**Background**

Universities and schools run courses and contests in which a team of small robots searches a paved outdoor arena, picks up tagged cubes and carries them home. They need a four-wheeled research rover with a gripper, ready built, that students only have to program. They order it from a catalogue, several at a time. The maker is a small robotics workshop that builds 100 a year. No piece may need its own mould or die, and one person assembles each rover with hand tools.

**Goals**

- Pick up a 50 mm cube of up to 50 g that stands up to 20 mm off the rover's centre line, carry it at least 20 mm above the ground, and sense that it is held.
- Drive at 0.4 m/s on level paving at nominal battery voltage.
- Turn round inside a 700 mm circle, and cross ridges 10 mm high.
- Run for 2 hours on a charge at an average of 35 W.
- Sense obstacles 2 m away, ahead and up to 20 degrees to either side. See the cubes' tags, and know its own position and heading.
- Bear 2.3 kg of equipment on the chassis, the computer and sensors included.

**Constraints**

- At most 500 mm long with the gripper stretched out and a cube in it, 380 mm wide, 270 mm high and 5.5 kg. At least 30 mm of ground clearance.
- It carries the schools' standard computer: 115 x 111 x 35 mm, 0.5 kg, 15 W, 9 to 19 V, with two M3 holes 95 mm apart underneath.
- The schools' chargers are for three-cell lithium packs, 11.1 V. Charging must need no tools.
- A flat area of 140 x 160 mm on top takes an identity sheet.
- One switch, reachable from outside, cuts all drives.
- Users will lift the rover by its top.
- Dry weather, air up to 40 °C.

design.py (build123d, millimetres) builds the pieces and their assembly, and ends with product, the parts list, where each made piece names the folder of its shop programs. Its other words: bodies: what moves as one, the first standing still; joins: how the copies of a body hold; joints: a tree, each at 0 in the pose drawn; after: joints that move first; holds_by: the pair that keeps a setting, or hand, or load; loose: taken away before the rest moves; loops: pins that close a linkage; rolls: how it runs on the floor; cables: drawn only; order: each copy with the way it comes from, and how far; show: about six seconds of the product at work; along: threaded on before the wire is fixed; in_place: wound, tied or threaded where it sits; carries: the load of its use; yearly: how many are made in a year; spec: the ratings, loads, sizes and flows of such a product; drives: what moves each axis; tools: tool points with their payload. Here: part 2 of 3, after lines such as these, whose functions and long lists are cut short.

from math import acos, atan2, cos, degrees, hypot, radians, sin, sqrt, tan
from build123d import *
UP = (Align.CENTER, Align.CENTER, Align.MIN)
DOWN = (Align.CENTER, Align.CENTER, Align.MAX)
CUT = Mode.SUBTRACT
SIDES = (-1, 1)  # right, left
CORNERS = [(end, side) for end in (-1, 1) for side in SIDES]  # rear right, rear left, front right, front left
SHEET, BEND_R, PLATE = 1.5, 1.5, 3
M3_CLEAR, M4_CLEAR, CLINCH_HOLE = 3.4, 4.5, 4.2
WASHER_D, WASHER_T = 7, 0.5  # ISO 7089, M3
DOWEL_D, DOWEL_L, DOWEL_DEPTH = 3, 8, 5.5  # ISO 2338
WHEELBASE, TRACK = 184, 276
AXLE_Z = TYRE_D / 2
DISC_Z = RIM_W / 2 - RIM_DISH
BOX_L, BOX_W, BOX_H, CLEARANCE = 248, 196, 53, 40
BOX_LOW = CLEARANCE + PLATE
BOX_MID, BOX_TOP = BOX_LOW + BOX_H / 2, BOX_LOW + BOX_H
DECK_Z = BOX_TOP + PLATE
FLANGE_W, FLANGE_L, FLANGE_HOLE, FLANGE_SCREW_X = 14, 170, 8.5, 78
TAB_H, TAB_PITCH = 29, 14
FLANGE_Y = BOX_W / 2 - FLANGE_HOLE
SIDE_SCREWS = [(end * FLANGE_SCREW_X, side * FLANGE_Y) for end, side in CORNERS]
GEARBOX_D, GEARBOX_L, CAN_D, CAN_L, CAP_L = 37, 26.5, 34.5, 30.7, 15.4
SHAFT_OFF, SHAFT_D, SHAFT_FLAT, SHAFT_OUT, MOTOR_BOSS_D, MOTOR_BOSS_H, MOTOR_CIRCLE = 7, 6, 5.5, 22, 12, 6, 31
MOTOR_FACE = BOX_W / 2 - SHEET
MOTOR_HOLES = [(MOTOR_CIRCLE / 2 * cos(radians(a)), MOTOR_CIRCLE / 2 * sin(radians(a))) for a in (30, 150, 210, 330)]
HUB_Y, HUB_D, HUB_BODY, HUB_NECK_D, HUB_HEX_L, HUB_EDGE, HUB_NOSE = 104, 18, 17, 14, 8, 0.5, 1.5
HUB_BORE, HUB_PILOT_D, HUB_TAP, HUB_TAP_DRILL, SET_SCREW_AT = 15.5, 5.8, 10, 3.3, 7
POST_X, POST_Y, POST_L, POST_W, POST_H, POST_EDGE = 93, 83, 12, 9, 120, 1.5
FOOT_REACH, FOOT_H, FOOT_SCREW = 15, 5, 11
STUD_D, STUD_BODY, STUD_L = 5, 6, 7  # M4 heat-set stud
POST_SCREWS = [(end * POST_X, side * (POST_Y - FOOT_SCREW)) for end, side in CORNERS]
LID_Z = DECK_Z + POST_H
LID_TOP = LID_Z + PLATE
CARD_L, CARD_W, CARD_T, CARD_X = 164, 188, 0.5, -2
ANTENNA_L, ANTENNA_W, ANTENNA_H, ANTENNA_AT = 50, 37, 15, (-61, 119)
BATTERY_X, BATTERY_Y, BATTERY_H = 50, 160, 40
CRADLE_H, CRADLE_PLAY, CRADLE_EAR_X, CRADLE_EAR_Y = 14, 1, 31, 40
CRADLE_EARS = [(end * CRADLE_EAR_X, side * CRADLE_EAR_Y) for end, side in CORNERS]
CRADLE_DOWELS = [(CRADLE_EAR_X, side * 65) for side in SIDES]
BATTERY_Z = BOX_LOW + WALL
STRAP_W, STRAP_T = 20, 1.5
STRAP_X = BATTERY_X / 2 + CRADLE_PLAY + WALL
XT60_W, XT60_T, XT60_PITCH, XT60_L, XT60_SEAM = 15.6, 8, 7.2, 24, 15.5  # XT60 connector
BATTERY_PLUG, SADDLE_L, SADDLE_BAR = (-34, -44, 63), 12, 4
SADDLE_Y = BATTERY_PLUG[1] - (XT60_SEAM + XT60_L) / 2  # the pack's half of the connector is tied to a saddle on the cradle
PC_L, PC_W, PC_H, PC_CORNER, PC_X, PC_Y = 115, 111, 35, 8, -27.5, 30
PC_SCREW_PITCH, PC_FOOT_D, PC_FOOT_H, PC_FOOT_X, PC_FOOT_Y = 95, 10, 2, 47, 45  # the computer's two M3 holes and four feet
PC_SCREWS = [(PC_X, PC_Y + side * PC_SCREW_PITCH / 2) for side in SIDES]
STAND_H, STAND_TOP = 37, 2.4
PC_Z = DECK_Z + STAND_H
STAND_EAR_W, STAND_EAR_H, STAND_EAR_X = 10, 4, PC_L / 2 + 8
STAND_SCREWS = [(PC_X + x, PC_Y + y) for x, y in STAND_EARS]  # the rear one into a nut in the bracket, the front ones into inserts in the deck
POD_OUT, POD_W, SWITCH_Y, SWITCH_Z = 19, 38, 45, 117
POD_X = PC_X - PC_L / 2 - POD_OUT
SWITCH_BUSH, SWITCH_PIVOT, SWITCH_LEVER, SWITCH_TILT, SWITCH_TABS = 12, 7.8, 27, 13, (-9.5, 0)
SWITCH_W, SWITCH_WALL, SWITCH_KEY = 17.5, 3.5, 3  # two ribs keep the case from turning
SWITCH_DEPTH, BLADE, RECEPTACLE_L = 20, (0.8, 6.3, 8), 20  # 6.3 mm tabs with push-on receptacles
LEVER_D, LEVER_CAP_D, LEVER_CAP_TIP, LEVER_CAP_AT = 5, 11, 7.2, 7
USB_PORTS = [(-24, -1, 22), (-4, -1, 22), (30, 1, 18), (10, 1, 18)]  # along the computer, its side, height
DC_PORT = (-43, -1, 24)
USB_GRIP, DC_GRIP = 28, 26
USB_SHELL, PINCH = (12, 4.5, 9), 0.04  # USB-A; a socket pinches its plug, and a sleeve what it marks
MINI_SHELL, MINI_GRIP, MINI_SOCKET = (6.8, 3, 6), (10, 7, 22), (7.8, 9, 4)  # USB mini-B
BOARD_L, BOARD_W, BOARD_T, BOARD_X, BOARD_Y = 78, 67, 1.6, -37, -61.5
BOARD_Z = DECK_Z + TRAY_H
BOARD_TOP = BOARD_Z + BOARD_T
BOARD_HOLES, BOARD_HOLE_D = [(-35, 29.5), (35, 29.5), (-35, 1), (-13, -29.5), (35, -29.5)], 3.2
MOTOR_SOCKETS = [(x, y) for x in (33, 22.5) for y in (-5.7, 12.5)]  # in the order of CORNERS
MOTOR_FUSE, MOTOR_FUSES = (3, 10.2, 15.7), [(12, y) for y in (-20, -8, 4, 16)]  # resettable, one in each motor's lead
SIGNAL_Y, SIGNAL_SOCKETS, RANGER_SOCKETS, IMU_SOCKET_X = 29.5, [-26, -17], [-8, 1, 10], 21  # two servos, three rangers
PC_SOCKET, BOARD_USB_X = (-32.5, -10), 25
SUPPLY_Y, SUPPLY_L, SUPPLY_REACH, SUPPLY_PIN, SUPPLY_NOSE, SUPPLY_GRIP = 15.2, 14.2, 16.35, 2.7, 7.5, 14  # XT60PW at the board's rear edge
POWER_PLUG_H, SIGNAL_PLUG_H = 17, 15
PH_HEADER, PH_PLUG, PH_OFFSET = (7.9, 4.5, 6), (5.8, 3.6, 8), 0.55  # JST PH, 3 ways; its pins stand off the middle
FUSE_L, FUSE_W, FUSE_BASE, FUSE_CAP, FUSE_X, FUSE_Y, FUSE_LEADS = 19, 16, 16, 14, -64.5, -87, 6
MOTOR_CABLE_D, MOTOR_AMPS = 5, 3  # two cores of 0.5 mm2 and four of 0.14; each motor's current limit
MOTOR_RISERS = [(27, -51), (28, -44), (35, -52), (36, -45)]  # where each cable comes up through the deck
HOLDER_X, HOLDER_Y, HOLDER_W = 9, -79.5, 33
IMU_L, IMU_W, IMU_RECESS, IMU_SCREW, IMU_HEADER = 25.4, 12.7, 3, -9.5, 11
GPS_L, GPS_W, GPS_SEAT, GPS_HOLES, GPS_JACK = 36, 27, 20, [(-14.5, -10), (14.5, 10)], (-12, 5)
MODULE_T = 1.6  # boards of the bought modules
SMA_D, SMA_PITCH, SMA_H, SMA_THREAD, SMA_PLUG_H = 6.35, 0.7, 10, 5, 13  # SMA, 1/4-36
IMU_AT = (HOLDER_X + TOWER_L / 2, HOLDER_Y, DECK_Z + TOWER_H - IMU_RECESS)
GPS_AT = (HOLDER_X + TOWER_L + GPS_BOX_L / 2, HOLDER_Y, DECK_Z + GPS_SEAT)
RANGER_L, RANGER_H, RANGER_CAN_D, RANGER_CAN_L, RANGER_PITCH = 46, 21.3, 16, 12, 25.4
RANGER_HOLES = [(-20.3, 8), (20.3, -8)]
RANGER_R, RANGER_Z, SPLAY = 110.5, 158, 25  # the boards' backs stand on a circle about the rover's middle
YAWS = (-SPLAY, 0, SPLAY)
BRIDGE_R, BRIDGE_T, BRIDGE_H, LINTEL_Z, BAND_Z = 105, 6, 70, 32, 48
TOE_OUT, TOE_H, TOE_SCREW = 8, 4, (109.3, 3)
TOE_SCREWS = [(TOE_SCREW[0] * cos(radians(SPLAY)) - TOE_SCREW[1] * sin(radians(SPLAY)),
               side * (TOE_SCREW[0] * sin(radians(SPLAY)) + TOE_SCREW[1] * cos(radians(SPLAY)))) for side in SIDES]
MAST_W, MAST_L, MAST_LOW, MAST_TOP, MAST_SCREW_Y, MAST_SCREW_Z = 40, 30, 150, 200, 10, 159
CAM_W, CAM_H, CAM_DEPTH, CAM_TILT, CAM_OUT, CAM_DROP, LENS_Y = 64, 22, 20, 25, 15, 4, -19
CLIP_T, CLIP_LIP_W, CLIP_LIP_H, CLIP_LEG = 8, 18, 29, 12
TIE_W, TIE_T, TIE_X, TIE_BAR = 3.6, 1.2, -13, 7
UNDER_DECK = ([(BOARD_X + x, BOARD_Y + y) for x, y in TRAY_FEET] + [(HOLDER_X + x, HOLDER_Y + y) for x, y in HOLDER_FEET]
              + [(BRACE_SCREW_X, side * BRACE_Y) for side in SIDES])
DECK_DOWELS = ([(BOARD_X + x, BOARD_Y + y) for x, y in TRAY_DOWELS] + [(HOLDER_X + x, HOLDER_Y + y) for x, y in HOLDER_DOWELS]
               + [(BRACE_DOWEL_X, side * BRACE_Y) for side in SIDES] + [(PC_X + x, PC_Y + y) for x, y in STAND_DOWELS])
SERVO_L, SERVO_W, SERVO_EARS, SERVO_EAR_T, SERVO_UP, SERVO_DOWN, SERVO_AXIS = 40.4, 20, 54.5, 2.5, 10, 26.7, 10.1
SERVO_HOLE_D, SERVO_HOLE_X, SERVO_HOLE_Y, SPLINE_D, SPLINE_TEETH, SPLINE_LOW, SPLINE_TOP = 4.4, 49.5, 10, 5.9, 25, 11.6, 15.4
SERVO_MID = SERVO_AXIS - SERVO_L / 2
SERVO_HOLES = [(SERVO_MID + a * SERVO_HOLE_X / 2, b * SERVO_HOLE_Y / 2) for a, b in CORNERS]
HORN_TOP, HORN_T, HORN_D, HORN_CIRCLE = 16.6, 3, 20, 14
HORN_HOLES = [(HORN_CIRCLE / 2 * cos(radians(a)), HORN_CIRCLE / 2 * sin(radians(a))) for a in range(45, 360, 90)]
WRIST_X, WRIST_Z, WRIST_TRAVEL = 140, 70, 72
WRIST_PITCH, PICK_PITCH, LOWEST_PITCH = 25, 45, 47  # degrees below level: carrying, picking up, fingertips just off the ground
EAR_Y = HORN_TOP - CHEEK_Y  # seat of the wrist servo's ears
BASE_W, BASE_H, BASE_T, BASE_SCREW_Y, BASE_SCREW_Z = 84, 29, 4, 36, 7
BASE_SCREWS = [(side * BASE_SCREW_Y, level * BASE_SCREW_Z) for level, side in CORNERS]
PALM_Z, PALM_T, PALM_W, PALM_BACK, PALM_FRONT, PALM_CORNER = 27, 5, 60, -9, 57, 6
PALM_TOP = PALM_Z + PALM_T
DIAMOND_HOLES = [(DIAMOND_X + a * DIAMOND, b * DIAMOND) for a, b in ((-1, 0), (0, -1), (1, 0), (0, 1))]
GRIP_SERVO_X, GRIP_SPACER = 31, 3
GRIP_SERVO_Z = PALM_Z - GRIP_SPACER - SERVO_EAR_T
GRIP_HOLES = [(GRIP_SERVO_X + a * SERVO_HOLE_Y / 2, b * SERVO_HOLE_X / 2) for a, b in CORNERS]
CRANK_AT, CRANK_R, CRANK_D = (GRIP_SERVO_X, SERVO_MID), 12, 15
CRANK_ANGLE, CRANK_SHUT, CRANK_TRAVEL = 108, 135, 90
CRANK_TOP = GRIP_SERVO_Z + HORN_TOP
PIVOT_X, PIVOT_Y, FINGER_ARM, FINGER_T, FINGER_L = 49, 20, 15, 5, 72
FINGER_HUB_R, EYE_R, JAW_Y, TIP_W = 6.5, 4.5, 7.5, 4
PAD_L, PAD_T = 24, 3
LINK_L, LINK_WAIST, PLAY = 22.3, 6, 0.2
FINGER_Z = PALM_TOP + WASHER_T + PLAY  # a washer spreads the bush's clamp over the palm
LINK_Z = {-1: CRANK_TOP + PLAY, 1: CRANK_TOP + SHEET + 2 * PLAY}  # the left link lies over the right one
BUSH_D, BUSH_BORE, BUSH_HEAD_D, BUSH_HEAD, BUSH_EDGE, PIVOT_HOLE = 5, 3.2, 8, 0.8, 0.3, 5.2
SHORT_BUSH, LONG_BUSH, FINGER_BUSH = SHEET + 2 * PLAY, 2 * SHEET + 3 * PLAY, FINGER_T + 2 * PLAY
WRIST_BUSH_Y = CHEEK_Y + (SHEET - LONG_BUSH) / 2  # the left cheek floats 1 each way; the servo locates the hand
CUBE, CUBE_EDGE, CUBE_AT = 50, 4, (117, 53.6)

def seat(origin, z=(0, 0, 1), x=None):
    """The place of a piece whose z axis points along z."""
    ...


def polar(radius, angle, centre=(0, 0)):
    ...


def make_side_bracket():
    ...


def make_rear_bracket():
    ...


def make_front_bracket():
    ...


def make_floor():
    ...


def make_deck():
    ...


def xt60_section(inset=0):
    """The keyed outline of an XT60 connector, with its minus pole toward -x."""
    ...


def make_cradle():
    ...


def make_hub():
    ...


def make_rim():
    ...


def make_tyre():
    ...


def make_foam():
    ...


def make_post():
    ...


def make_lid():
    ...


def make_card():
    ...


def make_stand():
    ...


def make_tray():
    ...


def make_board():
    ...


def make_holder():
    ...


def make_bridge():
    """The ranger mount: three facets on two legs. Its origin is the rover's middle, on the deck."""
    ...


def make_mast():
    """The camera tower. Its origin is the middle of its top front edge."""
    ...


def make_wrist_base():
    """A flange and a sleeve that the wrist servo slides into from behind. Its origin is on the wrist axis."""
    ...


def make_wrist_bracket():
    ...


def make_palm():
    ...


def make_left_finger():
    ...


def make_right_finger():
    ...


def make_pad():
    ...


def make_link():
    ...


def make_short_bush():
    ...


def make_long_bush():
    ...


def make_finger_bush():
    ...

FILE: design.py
# ================================================================ bought units
def make_gearmotor():
    with BuildPart() as motor:
        with Locations((0, -SHAFT_OFF)):
            Cylinder(GEARBOX_D / 2, GEARBOX_L, align=DOWN)
            chamfer(motor.edges().filter_by(GeomType.CIRCLE), 0.5)
            Cylinder(CAN_D / 2, GEARBOX_L + CAN_L, align=DOWN)
            with PolarLocations(MOTOR_CIRCLE / 2, 6, 30):
                Hole(1.5, 4)
        Cylinder(MOTOR_BOSS_D / 2, MOTOR_BOSS_H, align=UP)
        chamfer(motor.edges().group_by(Axis.Z)[-1], 0.5)
        Hole(SHAFT_D / 2 + 0.02, MOTOR_BOSS_H)
    return motor.part


def make_encoder_cap():
    with BuildPart() as cap:
        with Locations((0, -SHAFT_OFF, -GEARBOX_L - CAN_L)):
            Cylinder(CAN_D / 2, CAP_L, align=DOWN)
        fillet(cap.edges().group_by(Axis.Z)[0], 2)
    return cap.part


def make_motor_shaft():
    with BuildPart() as shaft:
        with Locations((0, 0, SHAFT_OUT)):
            Cylinder(SHAFT_D / 2 - 0.01, SHAFT_OUT + MOTOR_BOSS_H - 0.1, align=DOWN)
        chamfer(shaft.edges().group_by(Axis.Z)[-1], 0.5)
        with Locations((0, SHAFT_D / 2 - SHAFT_FLAT, MOTOR_BOSS_H + 0.5)):
            Box(SHAFT_D, SHAFT_D, SHAFT_OUT, align=(Align.CENTER, Align.MAX, Align.MIN), mode=CUT)
    return shaft.part


def spline(play=0):
    with BuildSketch() as teeth:
        Polygon(*[polar(SPLINE_D / 2 - 0.3 * (k % 2) + play, k * 180 / SPLINE_TEETH) for k in range(2 * SPLINE_TEETH)], align=None)
    return teeth.sketch


def make_servo_case():
    with BuildPart() as case:
        with BuildSketch(Plane.XY.offset(-SERVO_DOWN)):
            with Locations((SERVO_MID, 0)):
                RectangleRounded(SERVO_L, SERVO_W, 1)
        extrude(amount=SERVO_DOWN + SERVO_UP)
        for z in (SERVO_UP / 2, 9 - SERVO_DOWN):  # seams between lid, middle and floor
            with BuildSketch(Plane.XY.offset(z)):
                with Locations((SERVO_MID, 0)):
                    Rectangle(SERVO_L + 1, SERVO_W + 1)
                    RectangleRounded(SERVO_L - 0.5, SERVO_W - 0.5, 1, mode=CUT)
            extrude(amount=0.3, mode=CUT)
        with BuildSketch():
            with Locations((SERVO_MID, 0)):
                RectangleRounded(SERVO_EARS, SERVO_W, 1.6)
            with Locations(SERVO_HOLES):
                Circle(SERVO_HOLE_D / 2, mode=CUT)
        extrude(amount=SERVO_EAR_T)
        with BuildSketch(Plane.XY.offset(SERVO_UP)):
            Circle(6.5)
            with Locations((-8, 0)):
                Circle(5)
        extrude(amount=SPLINE_LOW - SERVO_UP)
        with Locations((0, 0, SPLINE_LOW)):
            Hole(SPLINE_D / 2 + 0.03, 6)
    return case.part


def make_servo_output():
    teeth = spline()
    with BuildPart() as output:
        with Locations((0, 0, SPLINE_LOW)):
            Cylinder(SPLINE_D / 2, 5.9, align=DOWN)
        extrude(Pos(0, 0, SPLINE_LOW) * teeth, amount=SPLINE_TOP - SPLINE_LOW)
        with Locations((0, 0, SPLINE_TOP)):
            Hole(1.5, 6.5)
    return output.part


def make_horn(diameter, holes):
    teeth = spline(0.02)
    with BuildPart() as horn:
        with BuildSketch(Plane.XY.offset(HORN_TOP)):
            Circle(diameter / 2)
            if len(holes) == 1:
                with Locations((CRANK_R / 2, 0)):
                    SlotCenterToCenter(CRANK_R, 8)
            with Locations(holes):
                Circle(1.5, mode=CUT)
        extrude(amount=-HORN_T)
        with Locations((0, 0, HORN_TOP)):
            Cylinder(4.5, HORN_TOP - SPLINE_LOW - 0.5, align=DOWN)
        extrude(Pos(0, 0, SPLINE_TOP) * teeth, amount=-HORN_T - 1, mode=CUT)
        Hole(1.6)
    return horn.part


def make_battery():
    with BuildPart() as battery:
        with BuildSketch():
            RectangleRounded(BATTERY_X, BATTERY_Y, 3)
        extrude(amount=BATTERY_H)
        fillet(battery.edges().group_by(Axis.Z)[-1] + battery.edges().group_by(Axis.Z)[0], 2)
    return battery.part


def make_strap():
    with BuildPart() as strap:
        with BuildSketch(Plane.XZ):
            for out, mode in ((STRAP_T, Mode.ADD), (0, CUT)):
                low, knee, top = CLEARANCE - out, BOX_LOW + CRADLE_H + 1, BATTERY_Z + BATTERY_H + out
                half = [(STRAP_X + out, low), (STRAP_X + out, knee), (BATTERY_X / 2 + out, top - out - 2), (BATTERY_X / 2 - 1.5 + out / 2, top)]
                Polygon(*half, *[(-x, z) for x, z in reversed(half)], align=None, mode=mode)
        extrude(amount=STRAP_W / 2, both=True)
    return strap.part


def make_xt60():
    """A socket with its plug in it."""
    section = xt60_section()
    with BuildPart() as pair:
        extrude(section, amount=XT60_L)
        with Locations((0, 0, XT60_SEAM)):
            Box(XT60_W + 1, XT60_T + 1, 0.5, mode=CUT)
            Box(XT60_W - 5, XT60_T - 2, 0.5)
    return pair.part


def make_supply_socket():
    """A right-angle XT60: its mouth lies on z = 0, and its pins turn toward y into the board."""
    outside, inside = xt60_section(), xt60_section(1)
    with BuildPart() as socket:
        extrude(outside, amount=-SUPPLY_L)
        extrude(inside, amount=-SUPPLY_NOSE - 0.5, mode=CUT)
        with GridLocations(XT60_PITCH, 0, 2, 1):
            with Locations((0, 0, -SUPPLY_L)):
                Box(SUPPLY_PIN, SUPPLY_PIN, SUPPLY_REACH - SUPPLY_L + SUPPLY_PIN / 2, align=DOWN)
            with Locations(seat((0, 0, -SUPPLY_REACH), (0, 1, 0))):
                Cylinder(SUPPLY_PIN / 2 - 0.1, XT60_T / 2 + BOARD_T + 1, align=UP)
    return socket.part


def make_supply_plug():
    """The loom's live end: its contacts lie shrouded in the nose, below z = 0."""
    grip, nose = xt60_section(), xt60_section(1 - PINCH / 2)
    with BuildPart() as plug:
        extrude(grip, amount=SUPPLY_GRIP)
        extrude(nose, amount=-SUPPLY_NOSE)
        with Locations([(0, side * XT60_T / 2, z) for side in SIDES for z in (3, 5, 7)]):
            Box(XT60_W / 2, 1, 1, mode=CUT)  # finger grooves
        with Locations([(pole * XT60_PITCH / 2, 0, -SUPPLY_NOSE) for pole in SIDES]):
            Hole(1.75, SUPPLY_NOSE)
    return plug.part


def port(along, side, height):
    """A socket in the computer's side, in its coordinates; z points outward."""
    return seat((along, side * PC_W / 2, height), (0, side, 0), (1, 0, 0))


def make_computer():
    with BuildPart() as computer:
        with BuildSketch():
            RectangleRounded(PC_L, PC_W, PC_CORNER)
        extrude(amount=PC_H)
        chamfer(computer.edges().group_by(Axis.Z)[-1], 0.8)
        with BuildSketch(Plane.XY.offset(PC_H - 5)):  # seam under its glossy lid
            Rectangle(PC_L + 1, PC_W + 1)
            RectangleRounded(PC_L - 1, PC_W - 1, PC_CORNER, mode=CUT)
        extrude(amount=0.5, mode=CUT)
        with Locations([port(*place) for place in USB_PORTS]):
            Box(USB_SHELL[0], USB_SHELL[1] - PINCH, USB_SHELL[2], align=DOWN, mode=CUT)
        with Locations(port(*DC_PORT)):
            Cylinder((5.5 - PINCH) / 2, 9, align=DOWN, mode=CUT)  # 5.5 by 2.5 barrel inlet
        with Locations(port(36, -1, 19)):
            Box(14, 11, 10, align=DOWN, mode=CUT)  # network
        with Locations(port(15, -1, 22)):
            Box(11, 3.5, 7, align=DOWN, mode=CUT)  # monitor
        with Locations(port(-12, -1, 8)):
            with GridLocations(6, 0, 11, 1):
                Box(4, 6, 4, align=DOWN, mode=CUT)  # air outlet
        with Locations([seat((end * PC_L / 2, 0, 14), (end, 0, 0), (0, 1, 0)) for end in SIDES]):
            with GridLocations(0, 4, 1, 4):
                Box(60, 1.8, 2, align=DOWN, mode=CUT)  # air inlets
        with Locations((PC_L / 2 - 16, PC_W / 2 - 12, PC_H)):
            Box(12, 5, 0.6, align=DOWN, mode=CUT)  # power button
        with GridLocations(0, PC_SCREW_PITCH, 1, 2):
            Hole(1.5, 7)
        with GridLocations(2 * PC_FOOT_X, 2 * PC_FOOT_Y, 2, 2):
            Cylinder(PC_FOOT_D / 2, PC_FOOT_H, align=DOWN)
    return computer.part


def make_plug(shell, grip):
    """A moulded plug: the grip's face on z = 0, its shell below."""
    with BuildPart() as plug:
        Box(*shell, align=DOWN)
        with BuildSketch():
            RectangleRounded(grip[0], grip[1], grip[1] / 3)
        extrude(amount=grip[2] - 8)
        with Locations((0, 0, grip[2] - 8)):
            Cone(3, 2.2, 8, align=UP)
    return plug.part


def make_dc_plug():
    with BuildPart() as plug:
        Cylinder(2.75, 9, align=DOWN)
        Cylinder(4.5, DC_GRIP - 8, align=UP)
        with Locations((0, 0, DC_GRIP - 8)):
            Cone(3, 2.2, 8, align=UP)
    return plug.part


def make_usb_socket():
    with BuildPart() as socket:
        Box(*MINI_SOCKET, align=(Align.CENTER, Align.MIN, Align.MIN))
        with Locations((0, 0, MINI_SOCKET[2] / 2)):
            Box(MINI_SHELL[0], 2 * MINI_SHELL[2], MINI_SHELL[1] - PINCH, mode=CUT)
    return socket.part


def make_power_connector(columns):
    """A Micro-Fit 3.0 header with its latched plug in it; its columns run along y."""
    with BuildPart() as connector:
        Box(7.4, 3 * columns + 3.6, 10, align=UP)
        Box(6.8, 3 * columns + 0.8, POWER_PLUG_H, align=UP)
        with Locations((-4, 0, 6)):
            Box(1.6, 3, 9, align=UP)  # latch
    return connector.part


def make_motor_fuse():
    """A resettable fuse with radial leads, standing on the board."""
    with BuildPart() as fuse:
        Box(*MOTOR_FUSE, align=UP)
        fillet(fuse.edges().filter_by(Axis.X).group_by(Axis.Z)[-1], 3)
    return fuse.part


def make_signal_connector(ways):
    """A keyed 2.54 mm header with its plug in it; its pins run along x."""
    with BuildPart() as connector:
        Box(2.54 * ways, 5.8, 3.3, align=UP)
        Box(2.54 * ways, 4.6, SIGNAL_PLUG_H, align=UP)
        with Locations((0, 2.5)):
            Box(2.54 * (ways - 1), 0.8, 11, align=UP)  # locking ramp
    return connector.part


def make_ranger_connector():
    """A shrouded JST PH header with its plug in it; its pins run along x. It doesn't mate with the servos' 2.54 mm series."""
    with BuildPart() as connector:
        with Locations((0, -PH_OFFSET)):
            Box(*PH_HEADER, align=UP)
            Box(*PH_PLUG, align=UP)
    return connector.part


def make_sensor_plug(ways):
    with BuildPart() as plug:
        Box(2.54 * ways, 2.6, SIGNAL_PLUG_H, align=UP)
        Box(2.54 * (ways - 1) + 0.6, 0.8 - PINCH, 6, align=UP, mode=CUT)
    return plug.part


def make_marker(ways):
    with BuildPart() as marker:
        with Locations((0, 0, 5.5)):
            Box(2.54 * ways + 1, 3.6, 5.5, align=UP)
            Box(2.54 * ways, 2.6 - PINCH, 5.5, align=UP, mode=CUT)
    return marker.part


def make_ranger_board():
    """The board's back lies on x = 0, and it looks along x."""
    with BuildPart() as board:
        with BuildSketch(Plane.YZ):
            RectangleRounded(RANGER_L, RANGER_H, 1.5)
            with Locations(RANGER_HOLES):
                Circle(1.3, mode=CUT)
        extrude(amount=MODULE_T)
        with Locations((MODULE_T / 2, 0, -RANGER_H / 2)):
            Box(0.8, 5.68, 6, align=DOWN)  # three pins
        with Locations((MODULE_T + 0.6, 0, 2)):
            Box(1.2, 4, 6)
        with Locations((-0.75, -2, 3), (-0.75, 2, -4)):
            Box(1.5, 8, 4)
    return board.part


def make_ranger_can():
    with BuildPart() as can:
        Cylinder(RANGER_CAN_D / 2, RANGER_CAN_L, align=UP)
        fillet(can.edges().group_by(Axis.Z)[-1], 0.8)
        with Locations((0, 0, RANGER_CAN_L)):
            Hole(5.5, 1.5)
    return can.part


def make_disc(diameter, height):
    with BuildPart() as disc:
        Cylinder(diameter / 2, height, align=UP)
    return disc.part


def make_imu():
    with BuildPart() as imu:
        Box(IMU_W, IMU_L, MODULE_T, align=UP)
        with Locations((0, IMU_SCREW)):
            Hole(1.3)
        with Locations((-2.5, -2, MODULE_T), (2.5, 3, MODULE_T)):
            Box(4, 4, 1, align=UP)
        with Locations((0, IMU_HEADER, MODULE_T)):
            Box(10.16, 2.6, 2.5, align=UP)
            Box(8.22, 0.8, 8.5, align=UP)  # four pins
    return imu.part


def make_gps():
    with BuildPart() as gps:
        Box(GPS_L, GPS_W, MODULE_T, align=UP)
        with Locations(GPS_HOLES):
            Hole(1.3)
        with Locations((3, -4, MODULE_T)):
            Box(22, 14, 2.5, align=UP)
        with Locations((*GPS_JACK, MODULE_T)):
            Cylinder(SMA_D / 2, SMA_H, align=UP)
        with Locations((0, GPS_W / 2, MODULE_T)):
            Box(*MINI_SOCKET, align=(Align.CENTER, Align.MAX, Align.MIN))
            with Locations((0, 0, MINI_SOCKET[2] / 2)):
                Box(MINI_SHELL[0], 2 * MINI_SHELL[2], MINI_SHELL[1] - PINCH, mode=CUT)
    return gps.part


def make_sma_plug():
    with BuildPart() as plug:
        with BuildSketch():
            RegularPolygon(4, 6, major_radius=False)
        extrude(amount=7)
        Cylinder(2, SMA_PLUG_H, align=UP)
        Hole(SMA_D / 2, SMA_THREAD)
    return plug.part


def make_antenna():
    with BuildPart() as antenna:
        with BuildSketch():
            RectangleRounded(ANTENNA_L, ANTENNA_W, 7)
        extrude(amount=ANTENNA_H, taper=4)
        fillet(antenna.edges().group_by(Axis.Z)[-1], 4)
        with Locations(seat((2 - ANTENNA_L / 2, 0, 5), (-1, 0, 0))):
            Cone(3, 2, 7, align=UP)
    return antenna.part


CAM_HEAD = Pos(CAM_OUT, 0, -CAM_DROP) * Rot(0, CAM_TILT, 0)
CAM_FACE = Plane(CAM_HEAD * Plane.YZ.offset(CAM_DEPTH / 2).location)


def make_webcam():
    """Head, hinge and folding clip. Its origin is that of the tower that it sits on."""
    with BuildPart() as head:
        with BuildSketch(CAM_FACE):
            SlotOverall(CAM_W, CAM_H)
        extrude(amount=-CAM_DEPTH)
        fillet(head.edges().filter_by(lambda e: abs(e.length - CAM_DEPTH) > 0.01), 3)
        with BuildSketch(CAM_FACE):
            with Locations((LENS_Y, 0)):
                Circle(6.5)
            with Locations((11, 0)):
                RectangleRounded(32, 12, 3)
        extrude(amount=-1, mode=CUT)
    with BuildPart() as webcam:
        with BuildSketch(Plane.XZ) as clip:
            Polygon((8, 0), (8, CLIP_T - 3), (0, CLIP_T), (-MAST_L - CLIP_T, CLIP_T), (-MAST_L - CLIP_T, -CLIP_LEG), (-MAST_L, -CLIP_LEG), (-MAST_L, 0), align=None)
            fillet(clip.vertices().group_by(Axis.X)[0], 5)
        extrude(amount=MAST_W / 2, both=True)
        Box(3.5, CLIP_LIP_W, CLIP_LIP_H, align=(Align.MIN, Align.CENTER, Align.MAX))
        add(head.part)
    return webcam.part


def make_webcam_panel():
    with BuildPart() as panel:
        with BuildSketch(CAM_FACE):
            with Locations((11, 0)):
                RectangleRounded(32, 12, 3)
        extrude(amount=-1)
    return panel.part


def make_webcam_lens():
    with BuildPart() as lens:
        with BuildSketch(CAM_FACE.offset(-1)):
            with Locations((LENS_Y, 0)):
                Circle(4)
        extrude(amount=0.8)
        chamfer(lens.edges().sort_by(Axis.X)[-1], 0.5)
    return lens.part


def make_tie(width, height):
    """A cable tie drawn shut round a bundle of that section."""
    with BuildPart() as tie:
        with BuildSketch(Plane.YZ):
            RectangleRounded(width + 2 * TIE_T, height + 2 * TIE_T, TIE_T)
            Rectangle(width, height, mode=CUT)
        extrude(amount=TIE_W / 2, both=True)
        with Locations((0, -width / 2, 2.5)):
            Box(6.2, 4.6, 6.4, align=(Align.CENTER, Align.MAX, Align.CENTER))
    return tie.part


def make_switch():
    """The case's top lies on z = 0 behind the panel, and the lever swings along x."""
    with BuildPart() as switch:
        Box(29, SWITCH_W, SWITCH_DEPTH, align=DOWN)
        chamfer(switch.edges().group_by(Axis.Z)[0], 1)
        Cylinder(SWITCH_BUSH / 2, SWITCH_BUSH, align=UP)
        chamfer(switch.edges().group_by(Axis.Z)[-1], 0.8)
        with Locations((0, 0, 3)):
            Cylinder(4.37, SWITCH_BUSH, align=UP, mode=CUT)
        with Locations([(x, 0, -SWITCH_DEPTH) for x in SWITCH_TABS]):
            Box(*BLADE, align=DOWN)
    return switch.part


def make_switch_lever():
    with BuildPart() as lever:
        Sphere(4.32)
        Cylinder(LEVER_D / 2, SWITCH_LEVER, align=UP)
        chamfer(lever.edges().group_by(Axis.Z)[-1], 0.5)
    return lever.part


def make_lever_cap():
    with BuildPart() as cap:
        with Locations((0, 0, LEVER_CAP_AT)):
            Cone(LEVER_CAP_D / 2, LEVER_CAP_TIP / 2, SWITCH_LEVER + 3 - LEVER_CAP_AT, align=UP)
        fillet(cap.edges().group_by(Axis.Z)[-1], 2.5)
        Hole((LEVER_D - PINCH) / 2, SWITCH_LEVER)
    return cap.part


def make_receptacle():
    """An insulated push-on receptacle: its mouth lies on z = 0."""
    with BuildPart() as receptacle:
        with BuildSketch():
            RectangleRounded(4, 9, 1)
        extrude(amount=RECEPTACLE_L / 2)
        with Locations((0, 0, RECEPTACLE_L / 2)):
            Cylinder(2.8, RECEPTACLE_L / 2, align=UP)
        Box(BLADE[0] - PINCH, BLADE[1] + PLAY, BLADE[2], align=UP, mode=CUT)
    return receptacle.part


def make_fuse_holder():
    with BuildPart() as holder:
        with BuildSketch():
            RectangleRounded(FUSE_L, FUSE_W, 2)
        extrude(amount=FUSE_BASE)
        with BuildSketch():
            with Locations((SIDE_SCREWS[0][0] - FUSE_X, SIDE_SCREWS[0][1] - FUSE_Y)):
                SlotCenterPoint((3, 0), (0, 0), 7)
                Circle(M3_CLEAR / 2, mode=CUT)
        extrude(amount=SHEET)
    return holder.part


def make_fuse_cap():
    with BuildPart() as cap:
        with BuildSketch(Plane.XY.offset(FUSE_BASE)):
            RectangleRounded(FUSE_L + 1, FUSE_W, 2)
        extrude(amount=FUSE_CAP)
        fillet(cap.edges().group_by(Axis.Z)[-1], 1.5)
    return cap.part


def make_cube():
    with BuildPart() as cube:
        Box(CUBE, CUBE, CUBE)
        fillet(cube.edges(), CUBE_EDGE)
    return cube.part


# ================================================================ fasteners
def make_pan_screw(d, length):
    """ISO 7045, and the thread-forming screws."""
    head, high = {2.2: (4.2, 1.8), 3: (5.6, 2.4)}[d]
    with BuildPart() as screw:
        Cylinder(head / 2, high, align=UP)
        fillet(screw.edges().group_by(Axis.Z)[-1], 0.55 * high)
        Cylinder(d / 2, length, align=DOWN)
        chamfer(screw.edges().group_by(Axis.Z)[0], 0.12 * d)
        with Locations((0, 0, high)):
            Box(d, d / 4, high, mode=CUT)
            Box(d / 4, d, high, mode=CUT)
    return screw.part


def make_button_screw(d, length):
    """ISO 7380."""
    head, high, key = {3: (5.7, 1.65, 2), 4: (7.6, 2.2, 2.5)}[d]
    with BuildPart() as screw:
        with BuildSketch(Plane.XZ):
            with BuildLine():
                Polyline((0.2 * head, high), (0, high), (0, -length), (0.38 * d, -length), (d / 2, 0.12 * d - length), (d / 2, 0), (head / 2, 0), (head / 2, 0.15 * high))
                RadiusArc((0.2 * head, high), (head / 2, 0.15 * high), 0.6 * head)
            make_face()
        revolve(axis=Axis.Z)
        with BuildSketch(Plane.XY.offset(high)):
            RegularPolygon(key / 2, 6, major_radius=False)
        extrude(amount=-0.65 * high, mode=CUT)
    return screw.part


def make_set_screw(length):
    """ISO 4026, M4."""
    with BuildPart() as screw:
        Cylinder(2, length, align=DOWN)
        chamfer(screw.edges().group_by(Axis.Z)[0], 0.5)
        with BuildSketch():
            RegularPolygon(1, 6, major_radius=False)
        extrude(amount=-2.3, mode=CUT)
    return screw.part


def make_nut(d, flats, height, collar=0):
    with BuildPart() as nut:
        with BuildSketch():
            RegularPolygon(flats / 2, 6, major_radius=False)
        extrude(amount=height)
        if collar:
            Cylinder(0.47 * flats, height + collar, align=UP)
        Hole(d / 2)
    return nut.part


def make_cap_nut():
    """DIN 1587, M4."""
    with BuildPart() as nut:
        with BuildSketch():
            RegularPolygon(3.5, 6, major_radius=False)
        extrude(amount=3.2)
        Cylinder(3.3, 8, align=UP)
        fillet(nut.edges().group_by(Axis.Z)[-1], 3.1)
        Hole(2, 4.8)
    return nut.part


def make_washer():
    with BuildPart() as washer:
        Cylinder(WASHER_D / 2, WASHER_T, align=UP)
        Hole(1.6)
    return washer.part


def make_stud():
    """A heat-set stud: its knurled body lies under z = 0."""
    with BuildPart() as stud:
        Cylinder(STUD_D / 2, STUD_BODY, align=DOWN)
        Cylinder(2, STUD_L, align=UP)
        chamfer(stud.edges().group_by(Axis.Z)[-1], 0.5)
    return stud.part


def make_dowel():
    """ISO 2338."""
    with BuildPart() as dowel:
        Cylinder(DOWEL_D / 2, DOWEL_L, align=UP)
        chamfer(dowel.edges().filter_by(GeomType.CIRCLE), 0.3)
    return dowel.part


def make_clinch_nut():
    with BuildPart() as nut:
        Cylinder(3.15, 1.5, align=UP)
        Cylinder(CLINCH_HOLE / 2, 0.9, align=DOWN)
        Hole(1.5)
    return nut.part


def make_sleeve(bore, outside, length):
    """Heat-set inserts and spacers, from z = 0 downward."""
    with BuildPart() as sleeve:
        Cylinder(outside / 2, length, align=DOWN)
        Hole(bore / 2)
    return sleeve.part


# ================================================================ places
def finger_angle(side, crank):
    """The turn of a finger about its pivot, as its link sets it."""
    pin = polar(CRANK_R, crank, CRANK_AT)
    dx, dy = pin[0] - PIVOT_X, pin[1] - side * PIVOT_Y
    span = hypot(dx, dy)
    arm = degrees(atan2(dy, dx) + side * acos((FINGER_ARM ** 2 + span ** 2 - LINK_L ** 2) / (2 * FINGER_ARM * span)))
    return arm + side * 90


def point(place, *at):
    """A point given in a place's coordinates, in the rover's."""
    return [round(v, 3) for v in (place * Pos(*at)).position]


def way(place, *along):
    return [round(a - b, 4) for a, b in zip((place * Pos(*along)).position, place.position)]


FLIP, UNDER_WASHER = Rot(180, 0, 0), Pos(0, 0, -WASHER_T)
HAND = Pos(WRIST_X, 0, WRIST_Z) * Rot(0, WRIST_PITCH, 0)
WRIST_SERVO = seat((WRIST_X, EAR_Y, WRIST_Z), (0, -1, 0), (1, 0, 0))
EAR_SCREWS = [WRIST_SERVO * Pos(x, y, SERVO_EAR_T + WASHER_T) for x, y in SERVO_HOLES[2:]]
WRIST_OUTPUT = WRIST_SERVO * Rot(0, 0, -WRIST_PITCH)
WRIST_PIVOT = seat((WRIST_X, WRIST_BUSH_Y, WRIST_Z), (0, 1, 0), (1, 0, 0))
GRIP_SERVO = HAND * Pos(*CRANK_AT, GRIP_SERVO_Z) * Rot(0, 0, -90)
CRANK = HAND * Pos(*CRANK_AT, GRIP_SERVO_Z) * Rot(0, 0, CRANK_ANGLE)
CRANK_PIN = polar(CRANK_R, CRANK_ANGLE, CRANK_AT)
FINGER_TURN = {side: finger_angle(side, CRANK_ANGLE) for side in SIDES}
FINGERS = {side: HAND * Pos(PIVOT_X, side * PIVOT_Y, FINGER_Z) * Rot(0, 0, FINGER_TURN[side]) for side in SIDES}
PIVOT_SEATS = [HAND * Pos(PIVOT_X, side * PIVOT_Y, PALM_TOP + WASHER_T) for side in SIDES]
FINGER_PIN = {side: polar(FINGER_ARM, FINGER_TURN[side] - side * 90, (PIVOT_X, side * PIVOT_Y)) for side in SIDES}
LINK_SEATS = {side: HAND * Pos(*FINGER_PIN[side], LINK_Z[side] - PLAY) for side in SIDES}
LINKS = {side: HAND * Pos(*CRANK_PIN, LINK_Z[side])
         * Rot(0, 0, degrees(atan2(FINGER_PIN[side][1] - CRANK_PIN[1], FINGER_PIN[side][0] - CRANK_PIN[0]))) for side in SIDES}
CUBE_Y = (FINGER_L - PAD_L / 2) * sum(sin(radians(turn)) for turn in FINGER_TURN.values()) / 2
HELD_CUBE = HAND * Pos(CUBE_AT[0], CUBE_Y, CUBE_AT[1]) * Rot(0, -PICK_PITCH, 0)

MOTORS = [seat((end * WHEELBASE / 2, side * MOTOR_FACE, AXLE_Z), (0, side, 0), (side, 0, 0)) for end, side in CORNERS]
MOTOR_SCREWS = [motor * Pos(x, y - SHAFT_OFF, SHEET + WASHER_T) for motor in MOTORS for x, y in MOTOR_HOLES]  # they enter the gearbox 3 deep

HUBS = [motor * Pos(0, 0, HUB_Y - MOTOR_FACE) for motor in MOTORS]
WHEELS = [motor * Pos(0, 0, TRACK / 2 - MOTOR_FACE) for motor in MOTORS]
TYRES = [seat((end * WHEELBASE / 2, side * TRACK / 2, AXLE_Z), (0, 1, 0), (1, 0, 0)) for end, side in CORNERS]  # all chevrons point the same way
COMPUTER = Pos(PC_X, PC_Y, PC_Z)
SWITCH = seat((POD_X + SWITCH_WALL, SWITCH_Y, SWITCH_Z), (-1, 0, 0), (0, 0, 1))
LEVER = SWITCH * Pos(0, 0, SWITCH_PIVOT) * Rot(0, SWITCH_TILT, 0)
BOARD = Pos(BOARD_X, BOARD_Y, BOARD_TOP)
SUPPLY = BOARD * seat((-BOARD_L / 2, SUPPLY_Y, XT60_T / 2), (-1, 0, 0), (0, 1, 0))
BOARD_USB = BOARD * Pos(BOARD_USB_X, -BOARD_W / 2)
BOARD_USB_PLUG = BOARD_USB * seat((0, 0, MINI_SOCKET[2] / 2), (0, -1, 0), (1, 0, 0))
GPS_USB_PLUG = Pos(GPS_AT) * seat((0, GPS_W / 2, MODULE_T + MINI_SOCKET[2] / 2), (0, 1, 0), (1, 0, 0))
SMA_PLUG = Pos(GPS_AT) * Pos(*GPS_JACK, MODULE_T + SMA_H - SMA_THREAD)
IMU_PLUG = Pos(IMU_AT) * Pos(0, IMU_HEADER, MODULE_T + 2.5)
RANGERS = [Rot(0, 0, yaw) * Pos(RANGER_R, 0, RANGER_Z) for yaw in YAWS]
RANGER_PLUGS = [ranger * seat((MODULE_T / 2, 0, -RANGER_H / 2), (0, 0, -1), (0, 1, 0)) for ranger in RANGERS]
CANS = [ranger * seat((MODULE_T, side * RANGER_PITCH / 2, 0), (1, 0, 0)) for ranger in RANGERS for side in SIDES]
MAST = Pos(BRIDGE_R, 0, MAST_TOP)
DOWNWARD = (0, 0, -1)
TAB_X = BOX_L / 2 - SHEET
TABS = [(end, side * FLANGE_Y, BOX_MID + level * TAB_PITCH / 2) for side in SIDES for end in SIDES for level in SIDES]

# Where each copy of the small and repeated pieces sits; it goes in against its own z axis
SEATS = {
    "Side nut": [place for side in SIDES for place in
                 [seat((end * (TAB_X - SHEET), y, z), (-end, 0, 0)) for end, y, z in TABS if y * side > 0]
                 + [seat((end * FLANGE_SCREW_X, side * FLANGE_Y, BOX_MID + level * (BOX_H / 2 - SHEET)), (0, 0, -level)) for level in SIDES for end in SIDES]],
    "End nut": [seat((x, y, BOX_MID + level * (BOX_H / 2 - SHEET)), (0, 0, -level)) for x, y in POST_SCREWS for level in SIDES]
               + [seat((x, y, BOX_TOP - SHEET), DOWNWARD) for x, y in TOE_SCREWS]
               + [seat((TAB_X, y, WRIST_Z + z), (-1, 0, 0)) for y, z in BASE_SCREWS] + [seat((*STAND_SCREWS[0], BOX_TOP - SHEET), DOWNWARD)],
    "Corner screw": [seat((end * BOX_L / 2, y, z), (end, 0, 0)) for end, y, z in TABS],
    "Motor screw": MOTOR_SCREWS,
    "Motor washer": [screw * UNDER_WASHER for screw in MOTOR_SCREWS],
    "Floor screw": [seat((x, y, CLEARANCE), DOWNWARD) for x, y in SIDE_SCREWS + POST_SCREWS + CRADLE_EARS],
    "Deck screw": [Pos(x, y, DECK_Z + SHEET * (k == 0)) for k, (x, y) in enumerate(SIDE_SCREWS)],
    "Foot screw": [Pos(x, y, DECK_Z + FOOT_H) for x, y in POST_SCREWS] + [Pos(x, y, DECK_Z + TOE_H) for x, y in TOE_SCREWS],
    "Deck insert": [Pos(x, y, DECK_Z) for x, y in STAND_SCREWS[1:]],
    "Stand screw": [Pos(x, y, DECK_Z + STAND_EAR_H) for x, y in STAND_SCREWS],
    "Dowel": [seat((x, y, z + DOWEL_DEPTH), DOWNWARD) for places, z in ((DECK_DOWELS, DECK_Z), (CRADLE_DOWELS, BOX_LOW)) for x, y in places],
    "Receptacle": [SWITCH * Pos(x, 0, -SWITCH_DEPTH - 0.5) * FLIP for x in SWITCH_TABS],
    "Mount screw": [seat((x, y, BOX_TOP), DOWNWARD) for x, y in UNDER_DECK],
    "Mount insert": [seat((x, y, DECK_Z), DOWNWARD) for x, y in UNDER_DECK],
    "Cradle insert": [seat((x, y, BOX_LOW), DOWNWARD) for x, y in CRADLE_EARS],
    "Board insert": [Pos(BOARD_X + x, BOARD_Y + y, BOARD_Z) for x, y in BOARD_HOLES],
    "Board screw": [BOARD * Pos(x, y) for x, y in BOARD_HOLES],
    "Computer screw": [seat((x, y, PC_Z - STAND_TOP), DOWNWARD) for x, y in PC_SCREWS],
    "Tower insert": [seat((BRIDGE_R - BRIDGE_T, side * MAST_SCREW_Y, MAST_SCREW_Z), (1, 0, 0)) for side in SIDES],
    "Tower screw": [seat((BRIDGE_R, side * MAST_SCREW_Y, MAST_SCREW_Z), (1, 0, 0)) for side in SIDES],
    "Sensor screw": [ranger * seat((MODULE_T, y, z), (1, 0, 0)) for ranger in RANGERS for y, z in RANGER_HOLES]
                    + [Pos(GPS_AT) * Pos(x, y, MODULE_T) for x, y in GPS_HOLES],
    "IMU screw": [Pos(IMU_AT) * Pos(0, IMU_SCREW, MODULE_T)],
    "Post": [Pos(end * POST_X, side * POST_Y, DECK_Z) * Rot(0, 0, 90 - 90 * side) for end, side in CORNERS],
    "Lid stud": [Pos(end * POST_X, side * POST_Y, LID_Z) for end, side in CORNERS],
    "Cap nut": [Pos(end * POST_X, side * POST_Y, LID_TOP) for end, side in CORNERS],
    "Hub": HUBS,
    "Set screw": [hub * seat((0, SHAFT_D / 2 - SHAFT_FLAT - 6, SET_SCREW_AT), (0, -1, 0)) for hub in HUBS],
    "Wheel screw": [wheel * Pos(0, 0, DISC_Z) for wheel in WHEELS],
    "Base insert": [WRIST_SERVO * Pos(x, y) for x, y in SERVO_HOLES[2:]] + [WRIST_PIVOT],
    "Ear screw": EAR_SCREWS,
    "Ear washer": [screw * UNDER_WASHER for screw in EAR_SCREWS],
    "Base screw": [seat((BOX_L / 2 + BASE_T, y, WRIST_Z + z), (1, 0, 0)) for y, z in BASE_SCREWS],
    "Spline screw": [WRIST_OUTPUT * Pos(0, 0, HORN_TOP), CRANK * Pos(0, 0, HORN_TOP)],
    "Horn screw": [WRIST_OUTPUT * Pos(x, y, HORN_TOP + SHEET) for x, y in HORN_HOLES],
    "Palm nut": [HAND * Pos(x, y, PALM_Z - SHEET) * FLIP for x, y in DIAMOND_HOLES],
    "Palm screw": [HAND * Pos(x, y, PALM_TOP) for x, y in DIAMOND_HOLES],
    "Servo spacer": [HAND * Pos(x, y, PALM_Z - GRIP_SPACER) * FLIP for x, y in GRIP_HOLES],
    "Hand screw": [HAND * Pos(x, y, PALM_TOP) for x, y in GRIP_HOLES]
                  + [HAND * Pos(PIVOT_X, side * PIVOT_Y, PALM_TOP + WASHER_T + FINGER_BUSH + BUSH_HEAD) for side in SIDES],
    "Hand washer": [HAND * Pos(x, y, GRIP_SERVO_Z) * FLIP for x, y in GRIP_HOLES] + [bush * UNDER_WASHER for bush in PIVOT_SEATS],
    "Lock nut": [HAND * Pos(x, y, GRIP_SERVO_Z - WASHER_T) * FLIP for x, y in GRIP_HOLES] + [HAND * Pos(PIVOT_X, side * PIVOT_Y, PALM_Z) * FLIP for side in SIDES],
    "Finger bush": PIVOT_SEATS,
    "Finger insert": [LINK_SEATS[side] for side in SIDES],
    "Finger pad": [FINGERS[side] * seat((FINGER_L - PAD_L / 2, side * JAW_Y, FINGER_T / 2), (0, -side, 0), (1, 0, 0)) for side in SIDES],
    "Finger link": [LINKS[side] for side in SIDES],
    "Short bush": [LINK_SEATS[side] for side in SIDES],
    "Long bush": [WRIST_PIVOT, HAND * Pos(*CRANK_PIN, CRANK_TOP)],
    "Link screw": [LINK_SEATS[side] * Pos(0, 0, SHORT_BUSH + BUSH_HEAD) for side in SIDES],
    "Pivot screw": [WRIST_PIVOT * Pos(0, 0, LONG_BUSH + BUSH_HEAD)],
    "Crank screw": [HAND * Pos(*CRANK_PIN, CRANK_TOP + LONG_BUSH + BUSH_HEAD)],
    "Motor connector": [BOARD * Pos(x, y) for x, y in MOTOR_SOCKETS],
    "Motor fuse": [BOARD * Pos(x, y) for x, y in MOTOR_FUSES],
    "Signal connector": [BOARD * Pos(x, SIGNAL_Y) for x in SIGNAL_SOCKETS],
    "Ranger connector": [BOARD * Pos(x, SIGNAL_Y) for x in RANGER_SOCKETS],
    "Ranger plug": RANGER_PLUGS,
    "White USB plug": [COMPUTER * port(*USB_PORTS[0])],
    "Black USB plug": [COMPUTER * port(*place) for place in USB_PORTS[1:3]],
}

if __name__ == "__main__":
    side_bracket, post, hub, rim, tyre, foam = make_side_bracket(), make_post(), make_hub(), make_rim(), make_tyre(), make_foam()
    gearmotor, encoder_cap, motor_shaft = make_gearmotor(), make_encoder_cap(), make_motor_shaft()
    servo_case, servo_output, link, pad = make_servo_case(), make_servo_output(), make_link(), make_pad()
    short_bush, long_bush, finger_bush = make_short_bush(), make_long_bush(), make_finger_bush()
    ranger_board, ranger_can, ranger_mesh = make_ranger_board(), make_ranger_can(), make_disc(11, 0.8)
    ranger_plug, ranger_marker = make_sensor_plug(3), make_marker(3)
    motor_connector, signal_connector, ranger_connector = make_power_connector(3), make_signal_connector(3), make_ranger_connector()
    usb_plug, mini_plug = make_plug(USB_SHELL, (16, 8, USB_GRIP)), make_plug(MINI_SHELL, MINI_GRIP)
    clinch_nut, lock_nut, cap_nut, spacer = make_clinch_nut(), make_nut(3, 5.5, 2.4, 1.6), make_cap_nut(), make_sleeve(3.2, 6, GRIP_SPACER)
    dowel, receptacle, motor_fuse = make_dowel(), make_receptacle(), make_motor_fuse()
    insert, short_insert, washer = make_sleeve(3, 4, 6), make_sleeve(3, 4, 4), make_washer()
    button = {length: make_button_screw(3, length) for length in (5, 6, 8, 10, 12)}
    pan = {length: make_pan_screw(3, length) for length in (6, 8, 10, 12, 16)}
    tapping, wheel_screw, set_screw, stud = make_pan_screw(2.2, 6.5), make_button_screw(4, 10), make_set_screw(6), make_stud()
    assembly = Compound(children=[
        *[seat((0, side * BOX_W / 2, BOX_MID), (0, -side, 0), (side, 0, 0)) * side_bracket for side in SIDES],  # Side bracket
        seat((-BOX_L / 2, 0, BOX_MID), (1, 0, 0), (0, 1, 0)) * make_rear_bracket(),  # Rear bracket-1
        seat((BOX_L / 2, 0, BOX_MID), (-1, 0, 0), (0, -1, 0)) * make_front_bracket(),  # Front bracket-1
        Pos(0, 0, CLEARANCE) * make_floor(),  # Floor-1
        Pos(0, 0, BOX_TOP) * make_deck(),  # Deck-1
        *[place * short_insert for place in SEATS["Deck insert"]],  # Deck insert
        *[place * dowel for place in SEATS["Dowel"]],  # Dowel
        *[place * clinch_nut for place in SEATS["Side nut"]],  # Side nut
        *[place * clinch_nut for place in SEATS["End nut"]],  # End nut
        *[place * button[6] for place in SEATS["Corner screw"]],  # Corner screw
        *[place * button[8] for place in SEATS["Floor screw"]],  # Floor screw
        *[place * button[8] for place in SEATS["Deck screw"]],  # Deck screw
        *[place * button[12] for place in SEATS["Foot screw"]],  # Foot screw
        *[place * button[8] for place in SEATS["Mount screw"]],  # Mount screw
        *[place * insert for place in SEATS["Mount insert"]],  # Mount insert

        *[place * gearmotor for place in MOTORS],  # Gearmotor
        *[place * encoder_cap for place in MOTORS],  # Encoder cap
        *[place * motor_shaft for place in MOTORS],  # Motor shaft
        *[place * washer for place in SEATS["Motor washer"]],  # Motor washer
        *[place * button[5] for place in SEATS["Motor screw"]],  # Motor screw
        *[place * hub for place in HUBS],  # Hub
        *[place * set_screw for place in SEATS["Set screw"]],  # Set screw
        *[place * rim for place in WHEELS],  # Rim
        *[place * tyre for place in TYRES],  # Tyre
        *[place * foam for place in TYRES],  # Tyre foam
        *[place * wheel_screw for place in SEATS["Wheel screw"]],  # Wheel screw

        Pos(0, 0, BOX_LOW) * make_cradle(),  # Battery cradle-1
        *[place * insert for place in SEATS["Cradle insert"]],  # Cradle insert
        Pos(0, 0, BATTERY_Z) * make_battery(),  # Battery-1
        Pos(0, 0, 0) * make_strap(),  # Strap-1
        seat(BATTERY_PLUG, (0, -1, 0), (0, 0, 1)) * make_xt60(),  # Battery connector-1
        Pos(BATTERY_PLUG[0], SADDLE_Y, BATTERY_PLUG[2] - SADDLE_BAR / 2) * Rot(0, 0, -90) * make_tie(XT60_T, XT60_W + SADDLE_BAR),  # Socket tie-1
        Pos(FUSE_X, FUSE_Y, DECK_Z) * make_fuse_holder(),  # Fuse holder-1
        Pos(FUSE_X, FUSE_Y, DECK_Z) * make_fuse_cap(),  # Fuse holder cap-1
        SWITCH * make_switch(),  # Main switch-1
        LEVER * make_switch_lever(),  # Switch lever-1
        LEVER * make_lever_cap(),  # Lever cap-1
        SWITCH * Pos(0, 0, SWITCH_WALL) * make_nut(SWITCH_BUSH, 14, 2),  # Panel nut-1
        *[place * receptacle for place in SEATS["Receptacle"]],  # Receptacle

        Pos(PC_X, PC_Y, DECK_Z) * make_stand(),  # Computer stand-1
        *[place * button[10] for place in SEATS["Stand screw"]],  # Stand screw
        COMPUTER * make_computer(),  # Computer-1
        *[place * button[8] for place in SEATS["Computer screw"]],  # Computer screw
        *[place * usb_plug for place in SEATS["White USB plug"]],  # White USB plug
        *[place * usb_plug for place in SEATS["Black USB plug"]],  # Black USB plug
        COMPUTER * port(*DC_PORT) * make_dc_plug(),  # DC plug-1

        Pos(BOARD_X, BOARD_Y, DECK_Z) * make_tray(),  # Board tray-1
        Pos(BOARD_X, BOARD_Y, BOARD_Z) * make_board(),  # Carrier board-1
        *[place * insert for place in SEATS["Board insert"]],  # Board insert
        *[place * pan[6] for place in SEATS["Board screw"]],  # Board screw
        *[place * motor_connector for place in SEATS["Motor connector"]],  # Motor connector
        *[place * motor_fuse for place in SEATS["Motor fuse"]],  # Motor fuse
        *[place * signal_connector for place in SEATS["Signal connector"]],  # Signal connector
        *[place * ranger_connector for place in SEATS["Ranger connector"]],  # Ranger connector
        BOARD * Pos(IMU_SOCKET_X, SIGNAL_Y) * make_signal_connector(4),  # IMU connector-1
        BOARD * Pos(PC_SOCKET) * make_power_connector(1),  # Computer connector-1
        SUPPLY * make_supply_socket(),  # Supply connector-1
        SUPPLY * make_supply_plug(),  # Supply plug-1
        BOARD_USB * make_usb_socket(),  # USB socket-1
        BOARD_USB_PLUG * mini_plug,  # Black mini plug-1

        Pos(HOLDER_X, HOLDER_Y, DECK_Z) * make_holder(),  # Sensor holder-1
        Pos(IMU_AT) * make_imu(),  # IMU-1
        SEATS["IMU screw"][0] * tapping,  # IMU screw-1
        IMU_PLUG * make_sensor_plug(4),  # IMU plug-1
        IMU_PLUG * Pos(0, 0, 3) * make_marker(4),  # IMU marker-1
        Pos(GPS_AT) * make_gps(),  # GPS receiver-1
        GPS_USB_PLUG * mini_plug,  # White mini plug-1
        SMA_PLUG * make_sma_plug(),  # Antenna plug-1

        Pos(0, 0, DECK_Z) * make_bridge(),  # Ranger mount-1
        *[place * ranger_board for place in RANGERS],  # Ranger
        *[place * ranger_can for place in CANS],  # Ranger can
        *[place * Pos(0, 0, RANGER_CAN_L - 1.5) * ranger_mesh for place in CANS],  # Ranger mesh
        *[place * ranger_plug for place in RANGER_PLUGS],  # Ranger plug
        *[place * ranger_marker for place in RANGER_PLUGS],  # Ranger marker
        *[place * tapping for place in SEATS["Sensor screw"]],  # Sensor screw
        MAST * make_mast(),  # Camera tower-1
        *[place * insert for place in SEATS["Tower insert"]],  # Tower insert
        *[place * pan[12] for place in SEATS["Tower screw"]],  # Tower screw
        MAST * make_webcam(),  # Webcam-1
        MAST * make_webcam_panel(),  # Webcam panel-1
        MAST * make_webcam_lens(),  # Webcam lens-1
        MAST * Pos(TIE_X, 0, (CLIP_T - TIE_BAR) / 2) * make_tie(MAST_W, CLIP_T + TIE_BAR),  # Cable tie-1

        *[place * post for place in SEATS["Post"]],  # Post
        *[place * stud for place in SEATS["Lid stud"]],  # Lid stud
        Pos(0, 0, LID_Z) * make_lid(),  # Lid-1
        *[place * cap_nut for place in SEATS["Cap nut"]],  # Cap nut
        Pos(CARD_X, 0, LID_TOP) * make_card(),  # Identity sheet-1
        Pos(*ANTENNA_AT, LID_TOP) * make_antenna(),  # GPS antenna-1

        Pos(WRIST_X, 0, WRIST_Z) * make_wrist_base(),  # Wrist base-1
        *[place * insert for place in SEATS["Base insert"]],  # Base insert
        *[place * button[8] for place in SEATS["Base screw"]],  # Base screw
        *[place * servo_case for place in (WRIST_SERVO, GRIP_SERVO)],  # Servo
        *[place * servo_output for place in (WRIST_OUTPUT, CRANK)],  # Servo output
        *[place * washer for place in SEATS["Ear washer"]],  # Ear washer
        *[place * button[8] for place in SEATS["Ear screw"]],  # Ear screw
        WRIST_OUTPUT * make_horn(HORN_D, HORN_HOLES),  # Wrist horn-1
        CRANK * make_horn(CRANK_D, [(CRANK_R, 0)]),  # Crank horn-1
        *[place * button[6] for place in SEATS["Spline screw"]],  # Spline screw
        HAND * make_wrist_bracket(),  # Wrist bracket-1
        *[place * button[5] for place in SEATS["Horn screw"]],  # Horn screw
        *[place * clinch_nut for place in SEATS["Palm nut"]],  # Palm nut
        HAND * Pos(0, 0, PALM_Z) * make_palm(),  # Palm plate-1
        *[place * button[8] for place in SEATS["Palm screw"]],  # Palm screw
        *[place * spacer for place in SEATS["Servo spacer"]],  # Servo spacer
        *[place * pan[16] for place in SEATS["Hand screw"]],  # Hand screw
        *[place * washer for place in SEATS["Hand washer"]],  # Hand washer
        *[place * lock_nut for place in SEATS["Lock nut"]],  # Lock nut
        FINGERS[-1] * make_right_finger(),  # Right finger-1
        FINGERS[1] * make_left_finger(),  # Left finger-1
        *[place * short_insert for place in SEATS["Finger insert"]],  # Finger insert
        *[place * pad for place in SEATS["Finger pad"]],  # Finger pad
        *[place * finger_bush for place in SEATS["Finger bush"]],  # Finger bush
        *[place * link for place in SEATS["Finger link"]],  # Finger link
        *[place * short_bush for place in SEATS["Short bush"]],  # Short bush
        *[place * long_bush for place in SEATS["Long bush"]],  # Long bush
        *[place * pan[6] for place in SEATS["Link screw"]],  # Link screw
        SEATS["Pivot screw"][0] * pan[10],  # Pivot screw-1
        SEATS["Crank screw"][0] * pan[8],  # Crank screw-1
        HELD_CUBE * make_cube(),  # Cube-1
    ])


# ================================================================ product
def copies(name, *numbers):
    return [f"{name}-{n}" for n in numbers or range(1, len(SEATS[name]) + 1)]


def put(names, come_from=(0, 0, 1), travel=40):
    return {"put": [names] if isinstance(names, str) else names, "from": list(come_from), "travel": travel}


def fit(name, *numbers, travel=14):
    """Steps that bring copies in along their own axes, one step for each direction."""
    steps = {}
    for copy in copies(name, *numbers):
        steps.setdefault(tuple(way(SEATS[name][int(copy.rpartition("-")[2]) - 1], 0, 0, 1)), []).append(copy)
    return [put(names, direction, travel) for direction, names in steps.items()]


def group(name, *steps):
    return {"group": name, "steps": list(steps)}


def made(folder, material, finish, **more):
    return {"folder": folder, "material": material, "finish": finish, **more}


def bought(name, finish, material, grams, **more):
    return {"bought": name, "finish": finish, "material": material, "grams": grams, **more}


def tapped(places, top, depth, d=3, pitch=0.5):
    return [{"male": False, "d": d, "pitch": pitch, "from": [x, y, top], "to": [x, y, top - depth]} for x, y in places]


def cable(d, finish, *corners, bend=0, on_hand=0):
    """A cable through straights and round bends; its first on_hand corners ride on the hand."""
    corners, radius = [Vector(*c) for c in corners], max(bend, 3.3 * d)
    runs = [b - a for a, b in zip(corners, corners[1:])]
    cuts = [0, *[radius * tan(radians(a.get_angle(b)) / 2) for a, b in zip(runs, runs[1:])], 0]
    shares = [min(1, run.length / (a + b + 0.01)) for run, a, b in zip(runs, cuts, cuts[1:])]
    cuts = [0, *[cut * min(a, b) for cut, a, b in zip(cuts[1:], shares, shares[1:])], 0]
    through = []
    for k, run in enumerate(runs):
        along = run.normalized()
        start, end = corners[k] + along * cuts[k], corners[k + 1] - along * cuts[k + 1]
        for corner, at in [(k, start), (k + 1, end)] if (end - start).length > 2 else [(k, corners[-1] if k == len(runs) - 1 else start)]:
            if not through or (at - Vector(*through[-1][1])).length > 0.5:
                through.append(["hand" if corner < on_hand else "chassis", [round(v, 2) for v in at], [round(v, 3) for v in along]])
    return {"d": d, "finish": finish, "through": through}


def ribbon(d, finishes, *corners, **more):
    """Wires side by side along one way; they end in a row along x."""
    middle = cable(d, "", *corners, bend=5 * d, **more)["through"]
    across, last, offsets = Vector(1, 0, 0), Vector(*middle[-1][2]), []
    for along in (Vector(*place[2]) for place in reversed(middle)):
        across, last = across - (last + along) * (across.dot(along) / (1 + last.dot(along))), along
        offsets.insert(0, across * d)
    return [{"d": d, "finish": finish, "through": [[body, [round(v, 2) for v in Vector(*at) + offset * (k - (len(finishes) - 1) / 2)], along]
                                                   for (body, at, along), offset in zip(middle, offsets)]} for k, finish in enumerate(finishes)]


def motor_cable(k, *under_deck):
    """Six cores from the encoder's cap, up through the deck and over into the board's socket."""
    (end, side), (x, y), rise = CORNERS[k], MOTOR_SOCKETS[k], MOTOR_RISERS[k]
    cap = (end * (WHEELBASE - CAN_D) / 2, side * (MOTOR_FACE - GEARBOX_L - CAN_L - CAP_L / 2), AXLE_Z + SHAFT_OFF)
    over = POWER_PLUG_H + (3.3 if end < 0 else 4.5) * MOTOR_CABLE_D  # a front motor's cable arches over the rear one's
    return cable(MOTOR_CABLE_D, "black rubber", cap, (end * 62, *cap[1:]), *under_deck, (*rise, under_deck[-1][2]), (*rise, BOARD_TOP + over),
                 point(BOARD, x, y, over), point(BOARD, x, y, POWER_PLUG_H))


def to_header(x, y, z, plug_h=SIGNAL_PLUG_H):
    """The last corners of a signal lead: back along the computer's side, and down into its plug."""
    return (38, y, z), (BOARD_X + x + 16, y, z), point(BOARD, x, SIGNAL_Y, z - BOARD_TOP), point(BOARD, x, SIGNAL_Y, plug_h)


BLACK, PALE, BLACK_SCREW = "black plastic", "#d9d8cc plastic", "blackened steel"
GEARMOTOR = "gear motor 37 mm, 12 V, 131:1, 80 rpm, 1 N m, stall 4.4 N m at 5.5 A, encoder 64 counts"
WHEEL = "model-truck wheel, 2.2 inch rim for a 12 mm hexagon, with its 121 x 64 chevron tyre and foam insert ready glued"
SERVO = "standard-size servo 40 x 20, metal gears, 25-tooth spline, 6 V, 1 N m at 2 A"
